**Background**

Laboratories that check chip packages pull bond wires with a bench tester until they break, or to a proof load. They need an exchangeable wire bond pull load cell with a range of 200 gf, for wire of 50 to 75 µm. The tester raises it vertically, hook down. About 200 are made a year. It is a premium instrument: accuracy and easy repair come before cost.

**Goals**

- Move the hook at most 1 mm at 200 gf.
- Protect the sensor from overload in both directions, acting between 120 and 150% of range.
- Give 1.25 mV/V at 200 gf, with zero and span adjustable from outside.
- Let the hook be aimed through 360° and locked on the tester.
- Slip under loops with 0.3 mm of room.
- Survive a 50 N side knock up to 85 mm from the seat.
- Change by hand, the hook returning within 0.2 mm.

**Constraints**

- Tester seat: flat, 28 × 224 mm, to be covered fully. The hook axis is square to it, on its centre line, 8 mm from the front edge.
- A 5 mm dowel stands 20 mm behind the hook axis and 9 mm to one side. An M5 thumbscrew enters on the centre line, 115 mm behind the axis.
- Hook 105 mm from the seat, within 1 mm.
- Body within 255 × 36 × 42 mm, without the lead. From 42 to 90 mm above the seat, 13 mm diameter at most; beyond that, 3 mm.
- Mass up to 350 g with plug.
- Size 2 push-pull socket, six pins; 5 V, 10 mA at most. Free lead at least 250 mm.
- Room air, 15 to 35 °C; span drift under 0.5%. Wiped with isopropanol; no grease above samples.

# The design

Sizes are in millimetres. Heights are taken from the tester's seat, with the hook pointing up.

## What the forces ask for

1. **Three load cases.** The rated pull is 0.2 × 9.81 = 1.96 N. Overload protection must act between 2.35 and 2.94 N. The side knock is 50 N, 25 times the signal, so it needs its own path to the seat.

## Measuring without friction or tilt

2. **Two parallel leaves carry the rod.** A sliding bush loses because 0.1 N of friction would be 5% of range. A single 30 mm cantilever moving 0.65 at its end turns by 1.5 × 0.65 / 30 = 0.033 rad. That swings the hook, 83 higher, by 2.7 sideways. Parallel leaves keep the rod upright, and their arc departs from a straight line by less than 0.02.

3. **The leaves run along the seat.** With their end blocks they need 48.5 in length, which does not fit across a 36 wide body.

4. **Leaves of 30 × 10 × 0.35 in aluminium 7075-T6.** The R2 roots leave 26 of straight leaf. The stiffness lies between 2.3 N/mm for a 30 length and 3.5 for 26; I take 3.0, to be tested.
   - Travel: 1.96 / 3.0 = 0.65.
   - Root stress: 0.98 N × 13 / 0.204 mm³ = 62 MPa. It is 86 MPa at 0.9 travel, against a yield near 500.
   - Steel leaves of this size would strain about a third as much, too little for the output asked.

5. **One solid piece.** Separately clamped leaves could slip at their joints and shift zero. At 200 a year, milling the block and wire-eroding its window is practical. The window is cut last, while the outside is still stiff to hold.

6. **Four 1000 ohm foil gauges on one outer leaf face.** Two lie at each root, where the strains have opposite signs. About 770 microstrain under the grids gives 2 × 0.00077 = 1.54 mV/V. A 100 ohm nickel resistor and a 500 ohm trimmer in series bring it down to 1.25; the nickel also offsets the leaves' softening with heat. The bridge takes at most 5 V / 1100 ohm = 4.5 mA. A 350 ohm bridge would take 11 mA.

## Keeping overload and knocks out of the leaves

7. **Two M3 set screws stop the moving block, 0.9 away each way.** They act at 0.9 × 3.0 = 2.7 N, 138% of range. One sits in a bracket over the block, the other in the frame.

8. **A fixed guard surrounds the free rod.** A bare 2.47 rod knocked at 85 would see 50 × 64 / 1.48 = 2160 MPa and bend. The stainless guard tube is 6.5 across with a 4 bore. Its 5.98 foot sits in the bracket's 6 H7 bore and sees 50 × 52.5 / 16.8 = 156 MPa. Its 5.6 neck, where the front screw bears, sees at most 50 × 54.5 / 12.75 = 214 nominally. Hard-drawn 304 yields near 500.

9. **The rod has room all round.** It clears the tube by 0.765 and the acetal collar by 0.665 a side. The frame's 4 mm holes for the bracket's M3 screws let it slide 0.5 each way, so the guard can be centred on the rod once. A blackened steel ring under the tube's shoulder seats the guard on the cover.

## A hook that can be aimed and changed

10. **Hook and rod form one exchangeable tool.** A threaded rod would change height as it is aimed. A plain ground 2.47 shank in a reamed 2.5 bore turns freely and lands on a ledge. An M2 set screw bears in a shallow waist; eased by a sixth of a turn, it frees the rod to turn but not to drop out.

11. **Tungsten wire of 0.2.** This is 2.7 times the thickest bond wire, so it does not cut it. The wire sits 0.25 off the shank's axis: 1.96 × 0.25 / 0.000785 = 624 MPa in bending, plus 62 in tension. Hard-drawn tungsten bears some 2500. The foot needs about 0.22 under a loop.

## Seat, enclosure and wiring

12. **An 8 thick aluminium frame carries everything.** Its volume is about 46,000 mm³, which in steel would weigh 360 g, over the limit on its own. The dowel hole is near the hook and the thumbscrew far away. Some 0.25 of screw play therefore moves the hook only 0.25 × 22 / 95 = 0.06.

13. **A folded cover ends 0.5 above the seat,** so only the frame touches the tester. Two screws hold it to a post behind the board; bracket and root ring hold its front. Holes reach the tool screw and both trimmers.

14. **Moving wires are kept light.** Only the fine wires of the front gauge pair cross the leaves. The lead is clamped to the frame behind the spring, so a tug does not reach the measurement.

## How each piece is made at 200 a year

- **Frame, stop bracket, cover post:** milled 6061-T6, anodised. No tooling to pay for; inside corners suit a cutter.
- **Spring element:** milled, reamed and tapped, then wire-eroded; left bare for bonding.
- **Cover:** 1.2 sheet of 5052-H32, laser-cut, folded at 1.2 inside radius, painted. Holes near bends are drilled after folding.
- **Guard tube, root ring, collar:** turned from 304 tube, free-cutting steel and acetal rod.
- **Tool rod:** 303 bar, turned at the ends, ground centreless.
- **Hook:** wire bent once, toe etched, polished.
- **Trim board:** two-layer FR4, 25 × 48.
- **Gauge coats:** silicone, flowed on and cured.
- **Bought:** gauges, terminal strip, screws, spacers, plug, cable, grommet, clip, sleeves, earth tag and nut, tie mount, label.

## Order of assembly

1. Bond gauges and terminal strip to the spring element; wire, check and coat them.
2. Screw the element into the frame's channel; add bracket and post, with their screws from below still loose.
3. Bond the ring and press the collar onto the guard tube, and bond the hook into the rod. Try guard and rod in their bores, centre the bracket, tighten it, and take both out.
4. Set both stops with a feeler. With a fixture in the rod's bore, hang 240 and 300 g from it, then turn the unit over and rest them on it, to check that each stop acts between them. Reset any that does not, then lock both.
5. Fit grommet, tie mount and earth tag with its wire to the cover, and lay it beside the frame. Solder the lead to the loose board. Screw down the board with the clip and the earth wire's other end, and solder the bridge tail.
6. Pass the lead out through the grommet, slide the cover down it and screw it to the post. Tighten the post from below and stick on the label.
7. Push in the guard and tighten the front screw.
8. Put in the rod, aim it and tighten the tool screw.
9. Fit the plug last, since it does not pass the grommet. Set zero and span with weights.

## Check against the brief

| Target | Verdict |
|---|---|
| Hook travel up to 1 mm | Met: 0.65; about 0.78 with leaves 0.02 thin |
| Protection at 120 to 150% | To be tested on each unit: 138% nominal |
| 1.25 mV/V, adjustable outside | To be tested: 1.54 before trimming |
| Aim through 360°, lock on tester | Met, with one key through the cover |
| Loop room 0.3 mm | Met: about 0.22 |
| 50 N side knock | Stress met: at most 214 MPa, in the guard's neck, against some 500; zero shift to be tested |
| Change by hand, return within 0.2 mm | By hand: met, with one thumbscrew and a push-pull plug. Return: to be tested: 0.06 from screw play |
| Seat, dowel, thumbscrew | Met: frame 28 × 224, hook axis 8 from its front edge; dowel hole 20 behind the axis and 9 aside, M5 thread 115 behind |
| Hook at 105 ± 1 mm | Met: 104.9 where the wire rests, 105.5 at 200 gf |
| Body 255 × 36 × 42 mm | Met: 230.9 × 32 × 36.5, over screw head and root ring |
| Diameters 13 and 3 mm | Met: 11 and 2.47 |
| Mass up to 350 g | Met: about 310 |
| Socket; 10 mA at most | Met: size 2, six pins; 8 mA in the return |
| Lead at least 250 mm | Met: 280 |
| Drift under 0.5% | To be tested; estimate 0.2% |
| Isopropanol, no grease | No grease: met, as nothing slides under load. Wiping: to be tested on paint and label |
| Easy repair | Tool: met, one set screw frees it. Sensor: to be tried, as the bracket comes off first and is then centred again |
| Cost | Not costed |

**Trade-offs I accept**

- Stiffness follows the cube of leaf thickness. Leaves 0.02 too thick would put a 0.9 stop at 163%, and 0.02 too thin at 115%, both outside the brief, hence the check with weights. Such stops must be reset, to about 0.76 or 1.07.
- The stops protect the leaves, not the hook. Beyond 2.7 N the hook carries the whole excess and yields at around 7 N; it is the part to exchange.
- About 1.5 N sideways on the hook brings the rod against the collar, and the reading is then false.
- A hard knock can use up most of the collar's gap: about 0.18 in bending and up to 0.34 in foot play, of 0.665.
- Nothing is sealed. The cover keeps off draughts and fingers, and only the gauges are coated against damp.

design.py (build123d, millimetres) builds the pieces and their assembly, and ends with product, the parts list, where each made piece names the folder of its shop programs. Its other words: bodies: what moves as one, the first standing still; joins: how the copies of a body hold; joints: a tree, each at 0 in the pose drawn; after: joints that move first; holds_by: the pair that keeps a setting, or hand, or load; stops: copies that meet at the end of a range; springs: their two ends; order: each copy with the way it comes from, and how far; show: about six seconds of the product at work; comes_out: pulls right out; part_of: the larger machine; in_place: wound, tied or threaded where it sits; yearly: how many are made in a year; spec: the ratings, loads, sizes and flows of such a product; harnesses: wires and cables with their ends, holds and runs, cut to length; tolerances: datums, sizes and fits that matter, by piece.

FILE: design.py
"""Wire bond pull cartridge, 200 gf. It lies on its mounting face; in use the hook points down."""
from math import cos, radians, sin, tan

from build123d import *

# Cover: x across, y back from the front face, z up from the mounting face
WIDTH, LENGTH, HEIGHT = 32, 228, 34
SHEET, BEND_R, CORNER_GAP = 1.2, 1.2, 0.2
FOLD = SHEET + BEND_R
ROOF = HEIGHT - SHEET
SKIRT_Z = 0.5  # the cover ends short of the mounting face, so that only the frame seats on the tester
ROD_Y, EARTH_Y, LEAD_Y, POST_Y = 10, 58, 66, 142
SCREW_X, FRONT_SCREW_Z = 9.5, 29
TRIM_AT, TRIM_HOLE = (3.5, 71), 2.2  # a 1.6 screwdriver reaches the zero trimmer under this hole
TUBE_HOLE, LEAD_HOLE = 7.5, 6.5  # under the root ring and the grommet
KEY_Z, SPAN_AT, SIDE_HOLE = 15, (98, 22.5), 4  # in the far side, for the tool screw's key and the span trimmer
SINK_D, SINK_HOLE = 6.5, 4.9  # for the 6 mm head of JIS B 1111, M3
NOTCH_YS, NOTCH_W, NOTCH_H = (56, 204), 4, 2
LABEL_Y, LABEL = 191, (19, 65, 0.1)

# Threads and their holes
M3, M25, M2 = 3, 2.5, 2
PITCH = {M2: 0.4, M25: 0.45, M3: 0.5, 5: 0.8}
M3_CLEAR, M3_BORE, M3_BORE_DEPTH = 3.4, 6.5, 3.3

# Frame
FRAME_W, FRAME_T, FRAME_END = 28, 8, 2
M3_LOOSE = 4  # the bracket slides 0.5 each way until the collar is centred on the rod, and is then tightened
STEP_Z, SEAT_Z, SEAT_PLAY, SEAT_END = 5.5, 7, 0.08, 74
# The tester's dowel stands near the hook and its M5 thumbscrew far from it, so the screw's play moves the hook 0.06
DOWEL_AT, DOWEL_D, THUMB_Y, THUMB_D = (9, 30), 5, 125, 5

# Spring element
ELEMENT_W, ELEMENT_H, LEAF, ROOT_R = 10, 15, 0.35, 2
NOSE, WINDOW_FROM, WINDOW, FIXED_BLOCK = 4.5, 9, 30, 5  # measured from the rod's axis
WINDOW_TO = WINDOW_FROM + WINDOW
FOOT_FROM, FOOT_L, FOOT_H = WINDOW_TO + FIXED_BLOCK, 14, 5
ELEMENT_SCREWS = (FOOT_FROM + FOOT_L / 4, FOOT_FROM + 3 * FOOT_L / 4)
ELEMENT_TOP = SEAT_Z + ELEMENT_H
STOP_OFFSET, TRAVEL = 6, 0.9
RATED_N, RATED_TRAVEL = 1.96, 0.65  # the leaves give 3 N/mm and bear 62 MPa; the span trimmer sets 1.25 mV/V
TOOL_BORE, TOOL_DEPTH, TOOL_PILOT, FUNNEL_D = 2.5, 12.5, 2.2, 4.5  # the rod rests on the ledge where the reamed bore ends
TOOL_SCREW_L, TOOL_TAP_DEPTH = 4, 7  # an M2 set screw, whose small key limits the push on the rod
GAUGE, GAUGE_X, GAUGE_IN = (3.6, 6, 0.1), 2.2, 2.5
COAT = (9, 7, 0.5)
TAB_OUT, TAB_PITCH = 2, 1.8  # a gauge's two solder tabs lie at its end over the stiff root
STRIP, STRIP_PAD, STRIP_PITCH, STRIP_Y = (9, 3, 0.3), (1.5, 2.8, 0.1), 2.2, ROD_Y + WINDOW_TO + 3
JOINT_STEP, TAIL_D = 1, 1.8  # each pad takes two gauge wires and one of the bridge tail, one behind the other

# Stop bracket and cover post
BLOCK_W, BRACKET_L, ARCH_W, ARCH_Z, FOLD_CHAMFER = 26, 18, 12, 25, 1.2
BRACKET_H, BRACKET_FRONT = ROOF - STEP_Z, FRAME_END - ROD_Y
LEG_Y, LEG_TAP_DEPTH, LEG_DRILL_DEPTH = 5, 9, 10.5
GUARD_BORE, GUARD_MOUTH = 6, 6.6
POST_L, POST_H, POST_SINK, POST_TAP_DEPTH = 10, ROOF - FRAME_T, 4.8, 8

# Guard tube, root ring and collar
TUBE_D, TUBE_BORE, TUBE_L = 6.5, 4, 40
KNOCK_N = 50  # sideways on the collar: 160 MPa in the foot of the hard drawn tube
RING_D, RING_H, RING_HOLE, RING_CHAMFER, KNURLS, KNURL_DEPTH = 10, 2.5, 6.05, 0.3, 30, 0.2
TUBE_Z = HEIGHT + RING_H
# The tube's foot fits the bracket's reamed bore; the front screw bears on its neck, with its head clear of the cover
TUBE_FOOT_D, TUBE_FOOT_L, TUBE_CHAMFER = GUARD_BORE - 0.02, TUBE_Z - ARCH_Z, 0.3
NECK_D, NECK_W, NECK_Z, FRONT_SCREW_L = 5.6, 3, FRONT_SCREW_Z - TUBE_Z, 8
COLLAR_D, COLLAR_H, COLLAR_HOLE, COLLAR_R = 11, 10, 3.8, 0.8
SPIGOT_D, SPIGOT_L, SPIGOT_KNURL, COLLAR_GRIP, COLLAR_DEPTH = 6, 6.5, 0.1, 0.08, 7
TUBE_TOP, LEAD_IN = TUBE_L + SPIGOT_L, (0.3, 0.8)

# Rod and hook
ROD_D, ROD_L, TIP_D, TIP_L, TIP_CONE, TIP_CHAMFER = TOOL_BORE - 0.03, 89.5, 1.6, 5, 0.6, 0.2
ROD_CHAMFER, WAIST_D, WAIST_W = 0.4, 2.1, 2  # the tool screw bears in the waist; eased, it lets the rod turn but not drop
HOOK_D, HOOK_HOLE, HOOK_IN, HOOK_OUT, HOOK_R, HOOK_ANGLE = 0.2, 0.4, 3, 1, 0.25, 85  # for bond wire to 0.076
HOOK_TOE, HOOK_TAPER, HOOK_POINT = 0.4, 0.25, 0.1  # the toe is etched to a taper
ROD_Z = ELEMENT_TOP - TOOL_DEPTH - ROD_CHAMFER + (ROD_D - TOOL_PILOT) / 2
WAIST_Z, HOOK_Z = KEY_Z - ROD_Z, ROD_Z + ROD_L + TIP_L

# Trim board
BOARD, BOARD_Y, BOARD_HOLES, BOARD_HOLE, SPACER_H = (25, 48, 1.6), 92.5, (-6.5, 19), 3.2, 4
BOARD_Z = FRAME_T + SPACER_H
BOARD_TOP = BOARD_Z + BOARD[2]
BRIDGE_PADS, LEAD_PADS, PAD_PITCH = (10, -12), (-7.7, 12.2), (2.5, 3.6)  # the first wire hole of J2 and of J1, and J1's two pitches

# Lead, its clip and its plug
LEAD_D, GROMMET_D, GROMMET_LIP, GROMMET_BORE = 2.5, 8.5, 2, 2.3
CLIP_X, CLIP_BORE, CLIP_W, CLIP_T = -7, 3.2, 6.4, 0.8  # the clip squeezes a sleeve onto the lead, one bend after the grommet
CLIP_Y, LOOP_Z = BOARD_Y + BOARD_HOLES[0], BOARD_TOP + CLIP_T + CLIP_BORE / 2
PLUG_D, PLUG_L, PLUG_NOSE_D, PLUG_NOSE_L, PLUG_BORE = 15, 51, 12, 11, 10.4  # size 2 push-pull plug
PLUG_AT, PLUG_ANGLE, SLEEVE_D, SLEEVE_L = (-62.5, 79.8, PLUG_D / 2), 38, 3.5, 13
SLEEVE_Y = CLIP_Y + 3  # the inner sleeve stands out behind the clip, which leaves the lead room for its bend in front
# The unplugged lead's loop, from plug to grommet. It leaves the grommet square and does not lean in the rubber
LEAD_LOOP = [(-18, 145.5, 7), (-23.5, 158, 4), (-36.5, 164, 2), (-57.5, 161.5, 2), (-81.5, 147.5, 8.5), (-92, 127.5, 25.5),
             (-84.5, 108.5, 45), (-66, 90.5, 57.5), (-41.5, 76, 61), (-15.5, 67.5, 53.5), (-4, 66, 46)]

# Earth wire, from the board's rear screw to the tag
TAG_T, TAG_L, THIN_NUT_H = 0.4, 10, 1.5  # the earth tag lies on a bare spot inside the cover
LUG_Y, LUG_T, LUG_ANGLE = BOARD_Y + BOARD_HOLES[1], 0.8, 30  # the ring terminal points away from the lead's cores
MOUNT_AT, MOUNT_BASE, MOUNT_BRIDGE, TIE_SLOT = (-7, 80), (12.5, 12.5, 1), (4, 6, 3.2), (3, 1.3)
EARTH_WIRE_D, EARTH_LOOP = 1.4, [[-10, 121, 26], [-2, 133, 22], [7, 128, 17]]

# Places
ROOF_HOLES = [((0, ROD_Y), TUBE_HOLE), ((0, EARTH_Y), M3_CLEAR), ((0, LEAD_Y), LEAD_HOLE), (TRIM_AT, TRIM_HOLE)]
SIDE_HOLES = [(ROD_Y, KEY_Z), SPAN_AT]
STEP_Y = ROD_Y + WINDOW_TO
FRAME_SCREWS = [(x, y) for y in (ROD_Y + LEG_Y, POST_Y) for x in (-SCREW_X, SCREW_X)]
FRAME_TAPS = [(0, ROD_Y + y) for y in (STOP_OFFSET, *ELEMENT_SCREWS)] + [(0, BOARD_Y + y) for y in BOARD_HOLES]
GAUGE_YS = (ROD_Y + WINDOW_FROM + GAUGE_IN, ROD_Y + WINDOW_TO - GAUGE_IN)
GAUGES, LEAF_MIDDLE = [(x, y) for y in GAUGE_YS for x in (-GAUGE_X, GAUGE_X)], sum(GAUGE_YS) / 2
TAIL_ON_BLOCK, TAIL_ON_BOARD = ((ELEMENT_W + TAIL_D) / 2, STRIP_Y, 18), (BRIDGE_PADS[0], 71, BOARD_TOP + TAIL_D / 2)
PLUG_WAY, LUG_WAY = [(sin(radians(angle)), cos(radians(angle)), 0) for angle in (PLUG_ANGLE, LUG_ANGLE)]

UP = (Align.CENTER, Align.CENTER, Align.MIN)
DOWN = (Align.CENTER, Align.CENTER, Align.MAX)


def half_section(*points):
    """The sketch of a round piece: (radius, z) corners."""
    with BuildSketch(Plane.XZ) as section:
        Polygon(*points, align=None)
    return section.sketch


def drilled(d, depth):
    """A drilled hole with its 118 degree point, from z = 0 down."""
    with BuildPart() as hole:
        revolve(half_section((0, 0), (d / 2, 0), (d / 2, -depth), (0, -depth - d / 2 / tan(radians(59)))), Axis.Z)
    return hole.part


def tapped(d, depth, drill_depth):
    """A blind coarse thread, from z = 0 down."""
    with BuildPart() as hole:
        add(drilled(d - PITCH[d], drill_depth))
        Cylinder(d / 2, depth, align=DOWN)
    return hole.part


def recess(d, neck, z, width):
    """Corners of a groove round a shaft, rising."""
    return [(d / 2, z - width / 2), (neck / 2, z - width / 2), (neck / 2, z + width / 2), (d / 2, z + width / 2)]


def make_cover():
    with BuildPart() as cover:
        # Roof and long sides
        with BuildSketch(Plane.XZ.offset(-FOLD)) as section:
            Rectangle(WIDTH, HEIGHT, align=(Align.CENTER, Align.MIN))
            fillet(section.vertices().group_by(Axis.Y)[-1], FOLD)
            with BuildSketch(mode=Mode.PRIVATE) as room:
                Rectangle(WIDTH - 2 * SHEET, ROOF, align=(Align.CENTER, Align.MIN))
                fillet(room.vertices().group_by(Axis.Y)[-1], BEND_R)
            add(room.sketch, mode=Mode.SUBTRACT)
        extrude(amount=-(LENGTH - 2 * FOLD))
        with Locations(*[(s * (WIDTH - SHEET) / 2, LENGTH / 2) for s in (-1, 1)]):
            Box(SHEET, LENGTH - 2 * (SHEET + CORNER_GAP), HEIGHT - FOLD, align=UP)
        # End flanges, which lap the sides
        for y, turn in ((FOLD, 90), (LENGTH - FOLD, 0)):
            with BuildSketch(Plane.YZ):
                with Locations(Location((y, HEIGHT - FOLD), turn)):
                    Circle(FOLD)
                    Circle(BEND_R, mode=Mode.SUBTRACT)
                    Rectangle(FOLD, FOLD, align=Align.MIN, mode=Mode.INTERSECT)
            extrude(amount=WIDTH / 2 - FOLD, both=True)
        with Locations((0, SHEET / 2), (0, LENGTH - SHEET / 2)):
            Box(WIDTH, SHEET, HEIGHT - FOLD, align=UP)
        split(bisect_by=Plane.XY.offset(SKIRT_Z))
        # Holes in the roof
        with BuildSketch(Plane.XY.offset(HEIGHT)):
            for at, d in ROOF_HOLES:
                with Locations(at):
                    Circle(d / 2)
        extrude(amount=-SHEET, mode=Mode.SUBTRACT)
        with Locations(*[(x, POST_Y, HEIGHT) for x in (-SCREW_X, SCREW_X)]):
            CounterSinkHole(SINK_HOLE / 2, SINK_D / 2, SHEET, 90)
        with Locations(Plane.XZ * Pos(0, FRONT_SCREW_Z)):
            Hole(M3_CLEAR / 2, SHEET)
        with Locations(*[Plane.YZ.offset(WIDTH / 2) * Pos(at) for at in SIDE_HOLES]):
            Hole(SIDE_HOLE / 2, SHEET)
        # Notches in one long edge
        with Locations(*[((SHEET - WIDTH) / 2, y, SKIRT_Z) for y in NOTCH_YS]):
            Box(SHEET, NOTCH_W, NOTCH_H, align=UP, mode=Mode.SUBTRACT)
    return cover.part


def make_frame():
    with BuildPart() as frame:
        with Locations((0, LENGTH / 2)):
            Box(FRAME_W, LENGTH - 2 * FRAME_END, FRAME_T, align=UP)
        # Step under the leaves, and the channel that lines up the fixed block
        with Locations((0, STEP_Y / 2, STEP_Z)):
            Box(FRAME_W, STEP_Y, FRAME_T, align=UP, mode=Mode.SUBTRACT)
        with BuildSketch(Plane.XY.offset(SEAT_Z)):
            with Locations((0, SEAT_END / 2)):
                SlotOverall(SEAT_END, ELEMENT_W + SEAT_PLAY, rotation=90)
        extrude(amount=FRAME_T, mode=Mode.SUBTRACT)
        with Locations(*[Pos(at) * Rot(X=180) for at in FRAME_SCREWS]):
            CounterBoreHole(M3_LOOSE / 2, M3_BORE / 2, M3_BORE_DEPTH)
        with Locations(*FRAME_TAPS):
            Hole(M3 / 2)
        with Locations(DOWEL_AT):
            Hole(DOWEL_D / 2)
        with Locations((0, THUMB_Y)):
            Hole(THUMB_D / 2)
    return frame.part


def make_spring_element():
    with BuildPart() as element:
        with BuildSketch(Plane.YZ):
            with Locations((-NOSE, 0)):
                Rectangle(NOSE + FOOT_FROM, ELEMENT_H, align=Align.MIN)
            Rectangle(FOOT_FROM + FOOT_L, FOOT_H, align=Align.MIN)
            # The window leaves two parallel leaves between the moving and the fixed block
            with Locations((WINDOW_FROM, LEAF)):
                RectangleRounded(WINDOW, ELEMENT_H - 2 * LEAF, ROOT_R, align=Align.MIN, mode=Mode.SUBTRACT)
        extrude(amount=ELEMENT_W / 2, both=True)
        # The tool's bore with its funnel, and the thread for the tool screw
        with Locations((0, 0, ELEMENT_H)):
            CounterSinkHole(TOOL_BORE / 2, FUNNEL_D / 2, TOOL_DEPTH, 90)
            Hole(TOOL_PILOT / 2)
        with Locations(Plane.YZ.offset(ELEMENT_W / 2) * Pos(0, KEY_Z - SEAT_Z)):
            Hole(M2 / 2, TOOL_TAP_DEPTH)
            Hole((M2 - PITCH[M2]) / 2)
        with Locations(*[(0, y) for y in ELEMENT_SCREWS]):
            Hole(M3_CLEAR / 2)
    return element.part


def make_stop_bracket():
    with BuildPart() as bracket:
        with Locations((0, BRACKET_FRONT + BRACKET_L / 2)):
            Box(BLOCK_W, BRACKET_L, BRACKET_H, align=UP)
            Box(ARCH_W, BRACKET_L, ARCH_Z - STEP_Z, align=UP, mode=Mode.SUBTRACT)
        chamfer(bracket.edges().group_by(Axis.Z)[-1].sort_by(Axis.Y)[0], FOLD_CHAMFER)
        with Locations((0, 0, BRACKET_H)):
            CounterSinkHole(GUARD_BORE / 2, GUARD_MOUTH / 2, counter_sink_angle=90)
        with Locations((0, STOP_OFFSET)):
            Hole(M3 / 2)
        with Locations(*[Pos(x, LEG_Y) * Rot(X=180) for x in (-SCREW_X, SCREW_X)]):
            add(tapped(M3, LEG_TAP_DEPTH, LEG_DRILL_DEPTH), mode=Mode.SUBTRACT)
        # The front screw's thread runs through into the guard's bore; the tool screw's key passes through one leg
        with Locations(Plane.XZ * Pos(0, FRONT_SCREW_Z - STEP_Z, -BRACKET_FRONT)):
            Hole(M25 / 2, -BRACKET_FRONT)
        with Locations(Plane.YZ.offset(BLOCK_W / 2) * Pos(0, KEY_Z - STEP_Z)):
            Hole(M3_CLEAR / 2, BLOCK_W / 2)
    return bracket.part


def make_cover_post():
    with BuildPart() as post:
        Box(BLOCK_W, POST_L, POST_H, align=UP)
        # Both ends are alike, so it stands either way up
        for end in (Pos(Z=POST_H), Rot(X=180)):
            with Locations(*[end * Pos(x, 0) for x in (-SCREW_X, SCREW_X)]):
                CounterSinkHole(M3 / 2, POST_SINK / 2, POST_TAP_DEPTH, 90)
                Hole((M3 - PITCH[M3]) / 2)
    return post.part


def make_guard_tube():
    r, bore, foot, spigot = TUBE_D / 2, TUBE_BORE / 2, TUBE_FOOT_D / 2, SPIGOT_D / 2
    with BuildPart() as tube:
        # The spigot has a diamond knurl, which keeps the collar on as the acetal creeps; it is drawn smooth
        revolve(half_section((bore, -TUBE_FOOT_L), (foot - TUBE_CHAMFER, -TUBE_FOOT_L), (foot, TUBE_CHAMFER - TUBE_FOOT_L),
                             *recess(TUBE_FOOT_D, NECK_D, NECK_Z, NECK_W), (foot, 0), (r, 0),
                             (r, TUBE_L), (spigot, TUBE_L), (spigot, TUBE_TOP - LEAD_IN[1]),
                             (spigot - LEAD_IN[0], TUBE_TOP), (bore, TUBE_TOP)), Axis.Z)
    return tube.part


def make_root_ring():
    with BuildPart() as ring:
        Cylinder(RING_D / 2, RING_H, align=UP)
        chamfer(ring.edges().filter_by(GeomType.CIRCLE), RING_CHAMFER)
        Hole(RING_HOLE / 2)
        # Straight knurl
        with BuildSketch():
            with PolarLocations(RING_D / 2, KNURLS):
                RegularPolygon(KNURL_DEPTH, 4)
        extrude(amount=RING_H, mode=Mode.SUBTRACT)
    return ring.part


def make_collar():
    with BuildPart() as collar:
        Cylinder(COLLAR_D / 2, COLLAR_H, align=UP)
        fillet(collar.edges().sort_by(Axis.Z)[-1], COLLAR_R)
        with Locations(Rot(X=180)):
            CounterBoreHole(COLLAR_HOLE / 2, (SPIGOT_D - COLLAR_GRIP) / 2, COLLAR_DEPTH)
    return collar.part


def make_tool_rod():
    r, tip, top = ROD_D / 2, TIP_D / 2, ROD_L + TIP_L
    with BuildPart() as rod:
        revolve(half_section((0, 0), (r - ROD_CHAMFER, 0), (r, ROD_CHAMFER), *recess(ROD_D, WAIST_D, WAIST_Z, WAIST_W),
                             (r, ROD_L), (tip, ROD_L + TIP_CONE), (tip, top - TIP_CHAMFER), (tip - TIP_CHAMFER, top), (0, top)), Axis.Z)
        with Locations((0, 0, top)):
            add(drilled(HOOK_HOLE, HOOK_IN), mode=Mode.SUBTRACT)
    return rod.part


def make_hook():
    with BuildPart() as hook:
        with BuildLine(Plane.XZ):
            Line((0, -HOOK_IN), (0, HOOK_OUT))
            heel = JernArc((0, HOOK_OUT), (0, 1), HOOK_R, HOOK_ANGLE - 180)
            Line(heel @ 1, heel @ 1 + (heel % 1) * (HOOK_TOE - HOOK_TAPER))
        with BuildSketch(Plane.XY.offset(-HOOK_IN)):
            Circle(HOOK_D / 2)
        sweep()
        # The toe tapers, to slip under a low loop
        with Locations(Plane(hook.faces().sort_by(Axis.X)[-1])):
            Cone(HOOK_D / 2, HOOK_POINT / 2, HOOK_TAPER, align=UP)
    return hook.part


def make_gauge_coat():
    with BuildPart() as coat:
        Box(*COAT, align=UP)
        with Locations((-GAUGE_X, 0), (GAUGE_X, 0)):
            Box(*GAUGE, align=UP, mode=Mode.SUBTRACT)
    return coat.part


def make_trim_board():
    with BuildPart() as board:
        Box(*BOARD, align=UP)
        with Locations(*[(0, y) for y in BOARD_HOLES]):
            Hole(BOARD_HOLE / 2)
    return board.part


# Bought parts

def make_pad(size):
    with BuildPart() as pad:
        Box(*size, align=UP)
    return pad.part


def make_terminal_strip():
    with BuildPart() as strip:
        Box(*STRIP, align=UP)
        with Locations((0, 0, STRIP[2])):
            with GridLocations(STRIP_PITCH, 0, 4, 1):
                Box(*STRIP_PAD, align=UP)
    return strip.part


def make_tie_mount():
    with BuildPart() as mount:
        Box(*MOUNT_BASE, align=UP)
        Box(*MOUNT_BRIDGE, align=UP)
        with Locations((0, 0, MOUNT_BASE[2])):
            Box(MOUNT_BRIDGE[0], *TIE_SLOT, align=UP, mode=Mode.SUBTRACT)
    return mount.part


def make_sleeve(d, bore, length):
    with BuildPart() as sleeve:
        Cylinder(d / 2, length, align=UP)
        Hole(bore / 2)
    return sleeve.part


def cross_recess(span):
    with BuildPart() as cross:
        with BuildSketch(Plane.XZ):
            Polygon((-span / 2, 0), (-span / 6, -span / 2), (span / 6, -span / 2), (span / 2, 0), align=None)
        blade = extrude(amount=span / 9, both=True)
        add(blade.rotate(Axis.Z, 90))
    return cross.part


def make_pan_screw(d, length, head_d, head_h):
    with BuildPart() as screw:
        Cylinder(head_d / 2, head_h, align=UP)
        fillet(screw.edges().sort_by(Axis.Z)[-1], head_h / 2)
        Cylinder(d / 2, length, align=DOWN)
        with Locations((0, 0, head_h)):
            add(cross_recess(d), mode=Mode.SUBTRACT)
    return screw.part


def make_sunk_screw():
    with BuildPart() as screw:
        revolve(half_section((0, 0), (3, 0), (3, 3 - SINK_D / 2), (1.5, 1.5 - SINK_D / 2), (1.5, -8), (0, -8)), Axis.Z)
        add(cross_recess(3.2), mode=Mode.SUBTRACT)
    return screw.part


def make_socket_screw(d, length, head=0):
    """A cap screw, or with no head a set screw."""
    with BuildPart() as screw:
        Cylinder(d / 2, length, align=DOWN)
        chamfer(screw.edges().sort_by(Axis.Z)[0], 0.12 * d)
        if head:
            Cylinder(5.5 / 2, head, align=UP)
        with BuildSketch(Plane.XY.offset(head)):
            RegularPolygon(1.25 if head else d / 4, 6, major_radius=False)
        extrude(amount=-0.6 * d, mode=Mode.SUBTRACT)
    return screw.part


def make_thin_nut():
    with BuildPart() as nut:
        with BuildSketch():
            RegularPolygon(5.5 / 2, 6, major_radius=False)
        extrude(amount=THIN_NUT_H)
        Hole(M3 / 2)
    return nut.part


def make_grommet():
    with BuildPart() as grommet:
        with Locations((0, 0, -GROMMET_LIP), (0, 0, SHEET)):
            Cylinder(GROMMET_D / 2, GROMMET_LIP, align=UP)
        rims = grommet.edges().filter_by(GeomType.CIRCLE).sort_by(Axis.Z)
        fillet([rims[0], rims[-1]], 1.6)
        Cylinder(LEAD_HOLE / 2, SHEET, align=UP)
        Hole(GROMMET_BORE / 2)
    return grommet.part


def make_cable_clip():
    loop = CLIP_BORE / 2 + CLIP_T
    with BuildPart() as clip:
        with BuildSketch(Plane.XZ):
            with Locations((CLIP_X, 0)):
                Rectangle(CLIP_W / 2 - CLIP_X, 2 * CLIP_T, align=Align.MIN)
            with Locations((CLIP_X, loop)):
                Circle(loop)
                Circle(CLIP_BORE / 2, mode=Mode.SUBTRACT)
        extrude(amount=CLIP_W / 2, both=True)
        Hole(M3_CLEAR / 2)
    return clip.part


def make_earth_tag():
    with BuildPart() as tag:
        with BuildSketch():
            Circle(CLIP_W / 2)
            SlotCenterPoint((TAG_L / 2, 0), (TAG_L, 0), 3)
            Circle(3.2 / 2, mode=Mode.SUBTRACT)
            with Locations((TAG_L, 0)):
                Circle(0.7, mode=Mode.SUBTRACT)
        extrude(amount=-TAG_T)
    return tag.part


def make_plug():
    r, nose, bore = PLUG_D / 2, PLUG_NOSE_D / 2, PLUG_BORE / 2
    grip_from, row, rows, nut_from = 17, 3.2, 5, 38
    grip_to = grip_from + row * rows
    with BuildPart() as plug:
        # Nose, latch sleeve, neck, back nut and pins
        revolve(half_section((bore, 0), (nose - 0.3, 0), (nose, 0.3), (nose, PLUG_NOSE_L), (r - 0.5, PLUG_NOSE_L),
                             (r, PLUG_NOSE_L + 0.5), (r, grip_to), (r - 1, grip_to + 1.5), (nose, grip_to + 1.5),
                             (nose, nut_from), (r - 0.7, nut_from), (r - 0.7, PLUG_L - 3), (r - 2.7, PLUG_L),
                             (SLEEVE_D / 2, PLUG_L), (SLEEVE_D / 2, nut_from), (0, nut_from), (0, PLUG_NOSE_L), (bore, PLUG_NOSE_L)), Axis.Z)
        with Locations((0, 0, PLUG_NOSE_L)):
            with PolarLocations(2.8, 6):
                Cylinder(0.6, 5, align=DOWN)
        # Chequered grip
        with BuildSketch(Plane.XZ):
            with Locations(*[(r, grip_from + i * row) for i in range(rows)]):
                RegularPolygon(0.5, 4)
        revolve(axis=Axis.Z, mode=Mode.SUBTRACT)
        with BuildSketch(Plane.XY.offset(grip_from)):
            with PolarLocations(r, 18):
                RegularPolygon(0.45, 4)
        extrude(amount=row * rows + 1, mode=Mode.SUBTRACT)
        # Key, latch windows and spanner flats
        with Locations((nose, 0, 1.5)):
            Box(1.2, 1.6, PLUG_NOSE_L - 1.5, align=UP)
        with Locations((0, 0, 4)):
            with PolarLocations(nose, 2, start_angle=90):
                Box(0.6, 2.5, 5, align=UP, mode=Mode.SUBTRACT)
        with Locations((0, 0, nut_from + 8)):
            with PolarLocations(r, 2):
                Box(3, PLUG_D, PLUG_L, align=UP, mode=Mode.SUBTRACT)
    return plug.part


if __name__ == "__main__":
    plug_place = Pos(PLUG_AT) * Rot(Z=-PLUG_ANGLE) * Rot(X=-90) * Rot(Z=-35)
    cap_screw, gauge, spacer = make_socket_screw(M3, 10, head=3), make_pad(GAUGE), make_sleeve(6, 3.2, SPACER_H)
    long_screw, sunk_screw, sleeve = make_pan_screw(M3, 12, 5.6, 2.4), make_sunk_screw(), make_sleeve(SLEEVE_D, LEAD_D, SLEEVE_L)
    assembly = Compound(children=[
        Location() * make_frame(),  # Frame-1
        Pos(0, ROD_Y, SEAT_Z) * make_spring_element(),  # Spring element-1
        *[Pos(x, y, ELEMENT_TOP) * gauge for x, y in GAUGES],  # Strain gauge
        *[Pos(0, y, ELEMENT_TOP) * make_gauge_coat() for y in GAUGE_YS],  # Gauge coat
        Pos(0, STRIP_Y, ELEMENT_TOP) * make_terminal_strip(),  # Terminal strip-1
        Pos(0, ROD_Y, STEP_Z) * make_stop_bracket(),  # Stop bracket-1
        Pos(0, POST_Y, FRAME_T) * make_cover_post(),  # Cover post-1
        *[Pos(x, y, M3_BORE_DEPTH) * Rot(X=180) * cap_screw for x, y in FRAME_SCREWS],  # Frame screw
        *[Pos(0, ROD_Y + y, SEAT_Z + FOOT_H) * cap_screw for y in ELEMENT_SCREWS],  # Frame screw
        Pos(0, ROD_Y + STOP_OFFSET, ELEMENT_TOP + TRAVEL + 8) * make_socket_screw(M3, 8),  # Pull stop screw, thread lock-1
        Pos(0, ROD_Y + STOP_OFFSET, SEAT_Z - TRAVEL - 5) * Rot(X=180) * make_socket_screw(M3, 5),  # Crash stop screw, thread lock-1
        *[Pos(0, BOARD_Y + y, FRAME_T) * spacer for y in BOARD_HOLES],  # Spacer
        Pos(0, BOARD_Y, BOARD_Z) * make_trim_board(),  # Trim board-1
        Pos(0, LUG_Y, BOARD_TOP + LUG_T) * long_screw,  # Board screw-1
        Pos(0, CLIP_Y, BOARD_TOP) * make_cable_clip(),  # Cable clip-1
        Pos(CLIP_X, SLEEVE_Y + SLEEVE_L / 2, LOOP_Z) * Rot(X=90) * sleeve,  # Lead sleeve-1
        Pos(0, CLIP_Y, BOARD_TOP + 2 * CLIP_T) * long_screw,  # Clip screw, thread lock-1
        Location() * make_cover(),  # Cover-1
        Pos(0, LEAD_Y, ROOF) * make_grommet(),  # Grommet-1
        Pos(0, EARTH_Y, HEIGHT) * make_pan_screw(M3, 5, 5.6, 2.4),  # Earth screw-1
        Pos(0, EARTH_Y, ROOF) * Rot(Z=180) * make_earth_tag(),  # Earth tag-1
        Pos(0, EARTH_Y, ROOF - TAG_T - THIN_NUT_H) * make_thin_nut(),  # Earth nut-1
        Pos(*MOUNT_AT, ROOF) * Rot(X=180) * make_tie_mount(),  # Tie mount-1
        *[Pos(x, POST_Y, HEIGHT) * sunk_screw for x in (-SCREW_X, SCREW_X)],  # Cover screw
        Pos(0, ROD_Y - NECK_D / 2 - FRONT_SCREW_L, FRONT_SCREW_Z) * Rot(X=90) * make_pan_screw(M25, FRONT_SCREW_L, 5, 2.1),  # Front screw-1
        Pos(0, LABEL_Y, HEIGHT) * make_pad(LABEL),  # Label-1
        Pos(0, ROD_Y, ROD_Z) * make_tool_rod(),  # Tool rod-1
        Pos(WAIST_D / 2 + TOOL_SCREW_L, ROD_Y, KEY_Z) * Rot(Y=90) * make_socket_screw(M2, TOOL_SCREW_L),  # Tool screw-1
        Pos(0, ROD_Y, TUBE_Z) * make_guard_tube(),  # Guard tube-1
        Pos(0, ROD_Y, HEIGHT) * make_root_ring(),  # Root ring-1
        Pos(0, ROD_Y, TUBE_Z + TUBE_L) * make_collar(),  # Collar-1
        Pos(0, ROD_Y, HOOK_Z) * Rot(Z=90) * make_hook(),  # Hook-1
        plug_place * make_plug(),  # Plug-1
        plug_place * Pos(Z=PLUG_L - SLEEVE_L / 2) * sleeve,  # Lead sleeve-2
    ])


def thread(male, d, pitch, start, end):
    return {"male": male, "d": d, "pitch": pitch, "from": [0, 0, start], "to": [0, 0, end]}


def copies(name, *numbers):
    return [f"{name}-{n}" for n in numbers]


def put(names, way, travel):
    return {"put": names, "from": way, "travel": travel}


ABOVE, BELOW, FRONT, BACK, SIDE = [0, 0, 1], [0, 0, -1], [0, -1, 0], [0, 1, 0], [1, 0, 0]
BONDED, COATS = [*copies("Strain gauge", 1, 2, 3, 4), "Terminal strip-1"], copies("Gauge coat", 1, 2)

# Wiring. The nets stand in the order of their pins: plug and J1 are alike, and so are terminal strip and J2
LEAD_NETS, BRIDGE_NETS = ["EXC", "GND", "RANGE", "SIG+", "SIG-", "SHIELD"], ["BR+", "SIG+", "SIG-", "BR-"]
COLOUR = {"EXC": "red", "GND": "black", "RANGE": "blue", "SIG+": "green", "SIG-": "white", "SHIELD": "grey", "BR+": "red", "BR-": "black"}
AMPS = {"EXC": 0.005, "GND": 0.008, "RANGE": 0.003, "SIG+": 0.0001, "SIG-": 0.0001, "SHIELD": 0, "BR+": 0.005, "BR-": 0.005}
ARMS = [(1, 3), (2, 4), (1, 2), (3, 4)]  # the pads that each gauge joins: first the stretched pair, then the compressed pair
STRIP_TOP = ELEMENT_TOP + STRIP[2] + STRIP_PAD[2]


def soldered(on, at, out, **more):
    return {"on": on, "by": "solder", "at": at, "out": out, **more}


def dab(on, at, along, **more):
    """A dab of neutral-cure silicone."""
    return {"by": "glue", "on": on, "at": at, "along": along, **more}


def on_plug_axis(distance):
    return tuple(a + w * distance for a, w in zip(PLUG_AT, PLUG_WAY))


def gauge_pair(n, x, y, pads):
    """A gauge's two wires. Those from the moving root arch over the grids and are tacked where the leaf has no strain, at its middle."""
    front = y < LEAF_MIDDLE
    tab_y, pad_y, lean = (y - TAB_OUT, STRIP_Y - JOINT_STEP, 1) if front else (y + TAB_OUT, STRIP_Y, 0)
    pins = {str(pad): [(pad - 2.5) * STRIP_PITCH, pad_y, STRIP_TOP] for pad in pads}
    return {"name": f"Gauge {n}", "after": "Terminal strip-1",
            "ends": {"gauge": soldered(f"Strain gauge-{n}", [x, tab_y, ELEMENT_TOP + GAUGE[2]], [0, lean, 1], row=SIDE, pitch=TAB_PITCH),
                     "pads": soldered("Terminal strip-1", [(a + b) / 2 for a, b in zip(*pins.values())], [0, -lean, 1], row=SIDE, pins=pins)},
            "holds": {"leaf": dab("Spring element-1", [x, LEAF_MIDDLE, ELEMENT_TOP + COAT[2]], BACK)} if front else {},
            "runs": [["gauge", 15, "leaf", 18, "pads"] if front else ["gauge", 7, "pads"]],
            "wires": [[BRIDGE_NETS[pad - 1], f"gauge.{tab}", f"pads.{pad}", "AWG36 enamelled orange", AMPS["BR+"] / 2]
                      for tab, pad in enumerate(pads, 1)]}


gauge_wires = [gauge_pair(n, *at, pads) for n, (at, pads) in enumerate(zip(GAUGES, ARMS), 1)]

# The tail runs down the fixed block's side, clear of the foot's screws, and neither moves nor loads the leaves.
bridge_tail = {
    "name": "Bridge tail", "after": "Terminal strip-1",
    "ends": {"pads": soldered("Terminal strip-1", [0, STRIP_Y + JOINT_STEP, STRIP_TOP], [0, 0.2, 1], row=SIDE, pitch=STRIP_PITCH),
             "J2": {"board": "Trim board-1", "ref": "J2", "out": [0, -1, 1], "after": "Board screw-1"}},
    "holds": {"block": dab("Spring element-1", TAIL_ON_BLOCK, [0, 0.3, -1]),
              "board": dab("Trim board-1", TAIL_ON_BOARD, BACK, after="Board screw-1")},
    "runs": [["pads", 14, "block"], {"via": ["block", 25, "board"], "cover": "twisted"}, ["board", 16, "J2"]],
    "wires": [[net, f"pads.{pin}", f"J2.{pin}", f"AWG32 silicone {COLOUR[net]}", AMPS[net]] for pin, net in enumerate(BRIDGE_NETS, 1)]}

# The plug does not pass the grommet and goes on last. Its collet grips sleeve and screen; the drain wire, sleeved, is pin 6 at both ends
lead_path = Spline(on_plug_axis(PLUG_L + SLEEVE_L / 2 + 1), *LEAD_LOOP, (0, LEAD_Y, HEIGHT + GROMMET_LIP),
                   tangents=(PLUG_WAY, (0, 0, -1)), tangent_scalars=(1, 1))
lead = {
    "name": "Lead", "after": "Trim board-1",
    "ends": {"plug": {"on": "Plug-1", "drawn": "Plug-1", "by": "push-pull 6", "at": on_plug_axis(PLUG_L), "out": PLUG_WAY,
                      "fitted_in_place": True, "after": "Plug-1"},
             "J1": {"board": "Trim board-1", "ref": "J1", "out": [0, -1, 0.5]}},
    "holds": {"grommet": {"by": "Grommet-1", "at": [0, LEAD_Y, ROOF + SHEET / 2], "along": BELOW, "after": "@lid"},
              "clip": {"by": "Lead sleeve-1", "at": [CLIP_X, CLIP_Y, LOOP_Z], "along": BACK, "after": "Clip screw, thread lock-1"}},
    "runs": [{"via": ["plug", 280, *[list(lead_path @ (i / 60)) for i in range(60)], "grommet"], "dressed": True},
             ["grommet", 32, "clip", 22, "J1"]],
    "cables": [{"kind": "5xAWG30 screened cable", "d": LEAD_D, "from": "plug", "to": "J1",
                "cores": [[net, str(pin), str(pin), COLOUR[net], AMPS[net]] for pin, net in enumerate(LEAD_NETS, 1)]}]}

# The earth wire's slack lets the cover lie open beside the frame. The tie keeps it behind the leaves and off both trimmers' holes
earth_wire = {
    "name": "Earth wire", "after": "Tie mount-1",
    "ends": {"tag": soldered("Earth tag-1", [-TAG_L, EARTH_Y, ROOF - TAG_T], [0, 1, -0.5]),
             "ring": {"on": "Board screw-1", "by": "ring M3", "at": [0, LUG_Y, BOARD_TOP], "out": LUG_WAY, "row": ABOVE}},
    "holds": {"tie": {"tie": "Tie mount-1", "at": [*MOUNT_AT, ROOF - MOUNT_BRIDGE[2] - EARTH_WIRE_D / 2], "along": BACK}},
    "runs": [["tag", 22, "tie", 80, *EARTH_LOOP, "ring"]],
    "wires": [["SHIELD", "tag.1", "ring.1", "AWG24 silicone green", AMPS["SHIELD"]]]}

product = {
    "name": "Wire bond pull cartridge, 200 gf",
    "yearly": 200,
    "part_of": "wire bond pull tester",
    "pieces": {
        "Cover": {"folder": "cover", "material": "aluminium 5052-H32", "finish": "#262628 paint"},
        "Frame": {"folder": "frame", "material": "aluminium 6061-T6", "finish": "black anodised aluminium"},
        "Spring element": {"folder": "spring_element", "material": "aluminium 7075-T6", "finish": "aluminium"},
        "Stop bracket": {"folder": "stop_bracket", "material": "aluminium 6061-T6", "finish": "black anodised aluminium"},
        "Cover post": {"folder": "cover_post", "material": "aluminium 6061-T6", "finish": "anodised aluminium"},
        "Guard tube": {"folder": "guard_tube", "material": "stainless steel 304", "finish": "stainless steel"},
        "Root ring": {"folder": "root_ring", "material": "free-cutting steel 11SMnPb30", "finish": "blackened steel"},
        "Collar": {"folder": "collar", "material": "acetal (POM)", "finish": "white plastic"},
        "Tool rod": {"folder": "tool_rod", "material": "stainless steel 303", "finish": "stainless steel"},
        "Hook": {"folder": "hook", "material": "tungsten", "finish": "stainless steel"},
        "Gauge coat": {"folder": "gauge_coat", "material": "silicone", "finish": "clear"},
        "Trim board": {"folder": "trim_board", "material": "FR4", "finish": "green plastic"},
        "Strain gauge": {"bought": "foil strain gauge 1000 ohm, 3.6 x 6", "finish": "#c8801e plastic", "material": "polyimide", "grams": 0.01},
        "Terminal strip": {"bought": "bondable solder terminal strip, 4 pads", "finish": "copper", "material": "FR4", "grams": 0.03},
        "Frame screw": {"bought": "ISO4762 M3x10"},
        "Pull stop screw, thread lock": {"bought": "ISO4026 M3x8"},
        "Crash stop screw, thread lock": {"bought": "ISO4026 M3x5"},
        "Tool screw": {"bought": "ISO4026 M2x4"},
        "Spacer": {"bought": "round spacer 6 x 3.2 x 4", "finish": "aluminium", "material": "aluminium 6061-T6", "grams": 0.2},
        "Board screw": {"bought": "ISO7045 M3x12"},
        "Grommet": {"bought": "rubber grommet for a 6.5 mm hole, 2.3 bore", "finish": "black rubber", "material": "rubber", "grams": 0.3},
        "Earth screw": {"bought": "ISO7045 M3x5", "finish": "chrome"},
        "Earth tag": {"bought": "shakeproof solder tag M3, tinned", "finish": "tin", "material": "brass C260", "grams": 0.15},
        "Earth nut": {"bought": "ISO4035 M3"},
        "Tie mount": {"bought": "self-adhesive cable tie mount 12.5 x 12.5, for a 2.5 tie", "finish": "white plastic", "material": "PA6", "grams": 0.2},
        "Cable clip": {"bought": "P-clip 3.2, for an M3 screw", "finish": "white plastic", "material": "PA6", "grams": 0.2},
        "Clip screw, thread lock": {"bought": "ISO7045 M3x12"},
        "Cover screw": {"bought": "countersunk cross-head screw JIS B 1111 M3x8, yellow zinc", "finish": "brass", "material": "cold-heading steel C10C",
                        "grams": 0.5, "threads": [thread(True, M3, PITCH[M3], 1.5 - SINK_D / 2, -8)]},
        "Front screw": {"bought": "ISO7045 M2.5x8", "finish": "chrome"},
        "Label": {"bought": "self-adhesive silver polyester label 65 x 19", "finish": "#d4d6da plastic", "material": "PET", "grams": 0.2},
        "Plug": {"bought": "circular push-pull plug, size 2, 6 solder pins, 15 x 51, collet for 3.1 to 4", "finish": "chrome", "inside": "#2a2622 plastic",
                 "material": "brass C360", "grams": 31},
        "Lead sleeve": {"bought": "cable sleeve 3.5 x 2.5 x 13", "finish": "white plastic", "material": "silicone", "grams": 0.1},
    },
    # Only the spring element's front block moves with the rod. Its leaves bend under their gauges and coats, and its fixed block,
    # foot and terminal strip stay screwed to the frame; a piece can stand in one body only
    "bodies": {"frame": ["Frame-1"], "rod": ["Spring element-1", *BONDED, *COATS], "tool": ["Tool rod-1", "Hook-1"], "tool screw": ["Tool screw-1"]},
    "joins": [*[[name, "Spring element-1", "glue"] for name in BONDED + COATS],
              ["Hook-1", "Tool rod-1", "glue"],  # epoxy on the roughened stem, 1 MPa at the rated pull
              ["Root ring-1", "Guard tube-1", "glue"],  # retaining compound, against the tube's shoulder
              ["Collar-1", "Guard tube-1", "press"], ["Label-1", "Cover-1", "glue"],
              ["Grommet-1", "Cover-1", "snap"], ["Lead sleeve-1", "Cable clip-1", "clamp"],
              ["Tie mount-1", "Cover-1", "glue"]],  # its own acrylic adhesive, on the degreased coat
    # Nothing slides: the two leaves guide the rod, on an arc that is straight within 0.02
    "joints": [{"name": "pull", "type": "slide", "on": "frame", "moves": "rod", "at": [0, ROD_Y, ELEMENT_TOP], "axis": ABOVE,
                "range": [-TRAVEL, TRAVEL], "holds_by": "load"},
               {"name": "ease", "type": "screw", "on": "rod", "moves": "tool screw", "at": [0, ROD_Y, KEY_Z], "axis": SIDE,
                "pitch": PITCH[M2], "range": [0, 360 * TOOL_SCREW_L / PITCH[M2]], "comes_out": True},
               {"name": "aim", "type": "hinge", "on": "rod", "moves": "tool", "at": [0, ROD_Y, KEY_Z], "axis": ABOVE,
                "after": {"ease": 60}, "holds_by": ["Tool screw-1", "Tool rod-1"]}],
    "stops": [{"joint": "pull", "at": TRAVEL, "between": ["Spring element-1", "Pull stop screw, thread lock-1"]},
              {"joint": "pull", "at": -TRAVEL, "between": ["Spring element-1", "Crash stop screw, thread lock-1"]},
              {"joint": "ease", "at": 0, "between": ["Tool screw-1", "Tool rod-1"]}],
    # The spring is the pair of leaves, free as drawn; the points are its foot and the funnel's rim
    "springs": [{"copy": "Spring element-1", "from": ["frame", [0, ROD_Y + FOOT_FROM, SEAT_Z]],
                 "to": ["rod", [0, ROD_Y + FUNNEL_D / 2, ELEMENT_TOP]]}],
    "harnesses": [*gauge_wires, bridge_tail, lead, earth_wire],
    # The bridge is wired before it is coated. The lead is soldered to the loose board, and the earth wire to the loose tag. The lid lies
    # beside the frame while that wire's ring goes under the board screw, and then slides down the lead.
    # The bracket is centred with guard and rod tried in it
    "order": [
        {"group": "sensor", "steps": [{"put": ["Spring element-1"]}, put(BONDED, ABOVE, 10), {"put": COATS, "in_place": "poured"}]},
        {"group": "grip", "steps": [{"put": ["Lead sleeve-1"]}, put(["Cable clip-1"], BACK, 12)]},
        {"group": "lid", "steps": [{"put": ["Cover-1"]}, put(["Grommet-1"], ABOVE, 10), put(["Earth screw-1"], ABOVE, 15),
                                   put(["Earth tag-1"], BELOW, 40), put(["Earth nut-1"], BELOW, 40), put(["Tie mount-1"], BELOW, 40)]},
        {"group": "guard", "steps": [{"put": ["Guard tube-1"]}, put(["Root ring-1"], BELOW, 15), put(["Collar-1"], ABOVE, 15)]},
        {"group": "tool", "steps": [{"put": ["Tool rod-1"]}, put(["Hook-1"], ABOVE, 5)]},
        {"put": ["Frame-1"]},
        put(["@sensor"], ABOVE, 20), put(copies("Frame screw", 5, 6), ABOVE, 20),
        put(["Stop bracket-1", "Cover post-1"], ABOVE, 30), put(copies("Frame screw", 1, 2, 3, 4), BELOW, 15),
        put(["Crash stop screw, thread lock-1"], BELOW, 10), put(["Pull stop screw, thread lock-1"], ABOVE, 15),
        put(copies("Spacer", 1, 2), ABOVE, 30), put(["Trim board-1"], ABOVE, 30), put(["@grip"], ABOVE, 30),
        put(["Board screw-1", "Clip screw, thread lock-1"], ABOVE, 30),
        put(["@lid"], ABOVE, 40), put(copies("Cover screw", 1, 2), ABOVE, 15), put(["Label-1"], ABOVE, 10),
        put(["@guard"], ABOVE, 20), put(["Front screw-1"], FRONT, 10), put(["@tool"], ABOVE, 85), put(["Tool screw-1"], SIDE, 20),
        *[put([name], [-w for w in PLUG_WAY], SLEEVE_L) for name in ("Lead sleeve-2", "Plug-1")],
    ],
    "show": [{"move": {"ease": 60}, "seconds": 0.4}, {"move": {"aim": 270}, "seconds": 1.2}, {"move": {"ease": 0}, "seconds": 0.4},
             {"move": {"pull": RATED_TRAVEL}, "seconds": 1.5}, {"move": {"pull": 0}, "seconds": 0.2},
             {"move": {"pull": TRAVEL}, "seconds": 1.3}, {"move": {"pull": 0}, "seconds": 0.2},
             {"move": {"pull": -TRAVEL}, "seconds": 0.5}, {"move": {"pull": 0}, "seconds": 0.5}],
    "spec": {"volts": 5, "watts": 0.03, "range_c": [15, 35], "size": [231, None, 105], "grams": 310,
             "loads": [{"on": "Hook-1", "newtons": RATED_N, "way": ABOVE}, {"on": "Collar-1", "newtons": KNOCK_N, "way": SIDE}],
             "mates": [["Frame-1", f"M{THUMB_D}", [0, THUMB_Y, 0], BELOW], ["Frame-1", f"dowel {DOWEL_D} H7", [*DOWEL_AT, 0], BELOW],
                       ["Plug-1", "push-pull socket, size 2"]]},
    "tolerances": {
        "Frame": {"general": "ISO 2768-mK", "datums": [[0, LABEL_Y, 0], [*DOWEL_AT, STEP_Z / 2], [FRAME_W / 2, LABEL_Y, FRAME_T / 2]],
                  "features": [{"at": [*DOWEL_AT, STEP_Z / 2], "size": "H7"},
                               *[{"at": [side * (ELEMENT_W + SEAT_PLAY) / 2, ROD_Y + FOOT_FROM, SEAT_Z + 0.5], "place": 0.02} for side in (-1, 1)],
                               *[{"at": [*at, STEP_Z - 1], "position": 0.1} for at in FRAME_SCREWS[:2] + FRAME_TAPS[1:3]]]},
        "Spring element": {"general": "ISO 2768-fH", "datums": [[0, FOOT_FROM, 0], [ELEMENT_W / 2, FOOT_FROM, FOOT_H / 2]],
                           "features": [*[{"at": [0, WINDOW_FROM + WINDOW / 2, z], "place": 0.02} for z in (LEAF, ELEMENT_H - LEAF, ELEMENT_H)],
                                        {"at": [-ELEMENT_W / 2, FOOT_FROM, FOOT_H / 2], "place": 0.02},
                                        {"at": [0, 0, ELEMENT_H - 3], "size": "H7", "position": 0.05},
                                        *[{"at": [0, y, FOOT_H / 2], "position": 0.1} for y in ELEMENT_SCREWS]]},
        "Stop bracket": {"general": "ISO 2768-mK", "datums": [[SCREW_X, 0, 0], [BLOCK_W / 2, LEG_Y, BRACKET_H / 2], [SCREW_X, BRACKET_FRONT, BRACKET_H / 2]],
                         "features": [{"at": [0, 0, BRACKET_H - 1], "size": "H7", "position": 0.05},
                                      *[{"at": [x, LEG_Y, LEG_TAP_DEPTH / 2], "position": 0.1} for x in (-SCREW_X, SCREW_X)]]},
        "Guard tube": {"general": "ISO 2768-fH", "features": [{"at": [TUBE_FOOT_D / 2, 0, NECK_Z + side * NECK_W], "size": "h7"} for side in (-1, 1)]},
        "Tool rod": {"general": "ISO 2768-fH", "features": [{"at": [ROD_D / 2, 0, ROD_L / 2], "size": "h7"}]}},
}
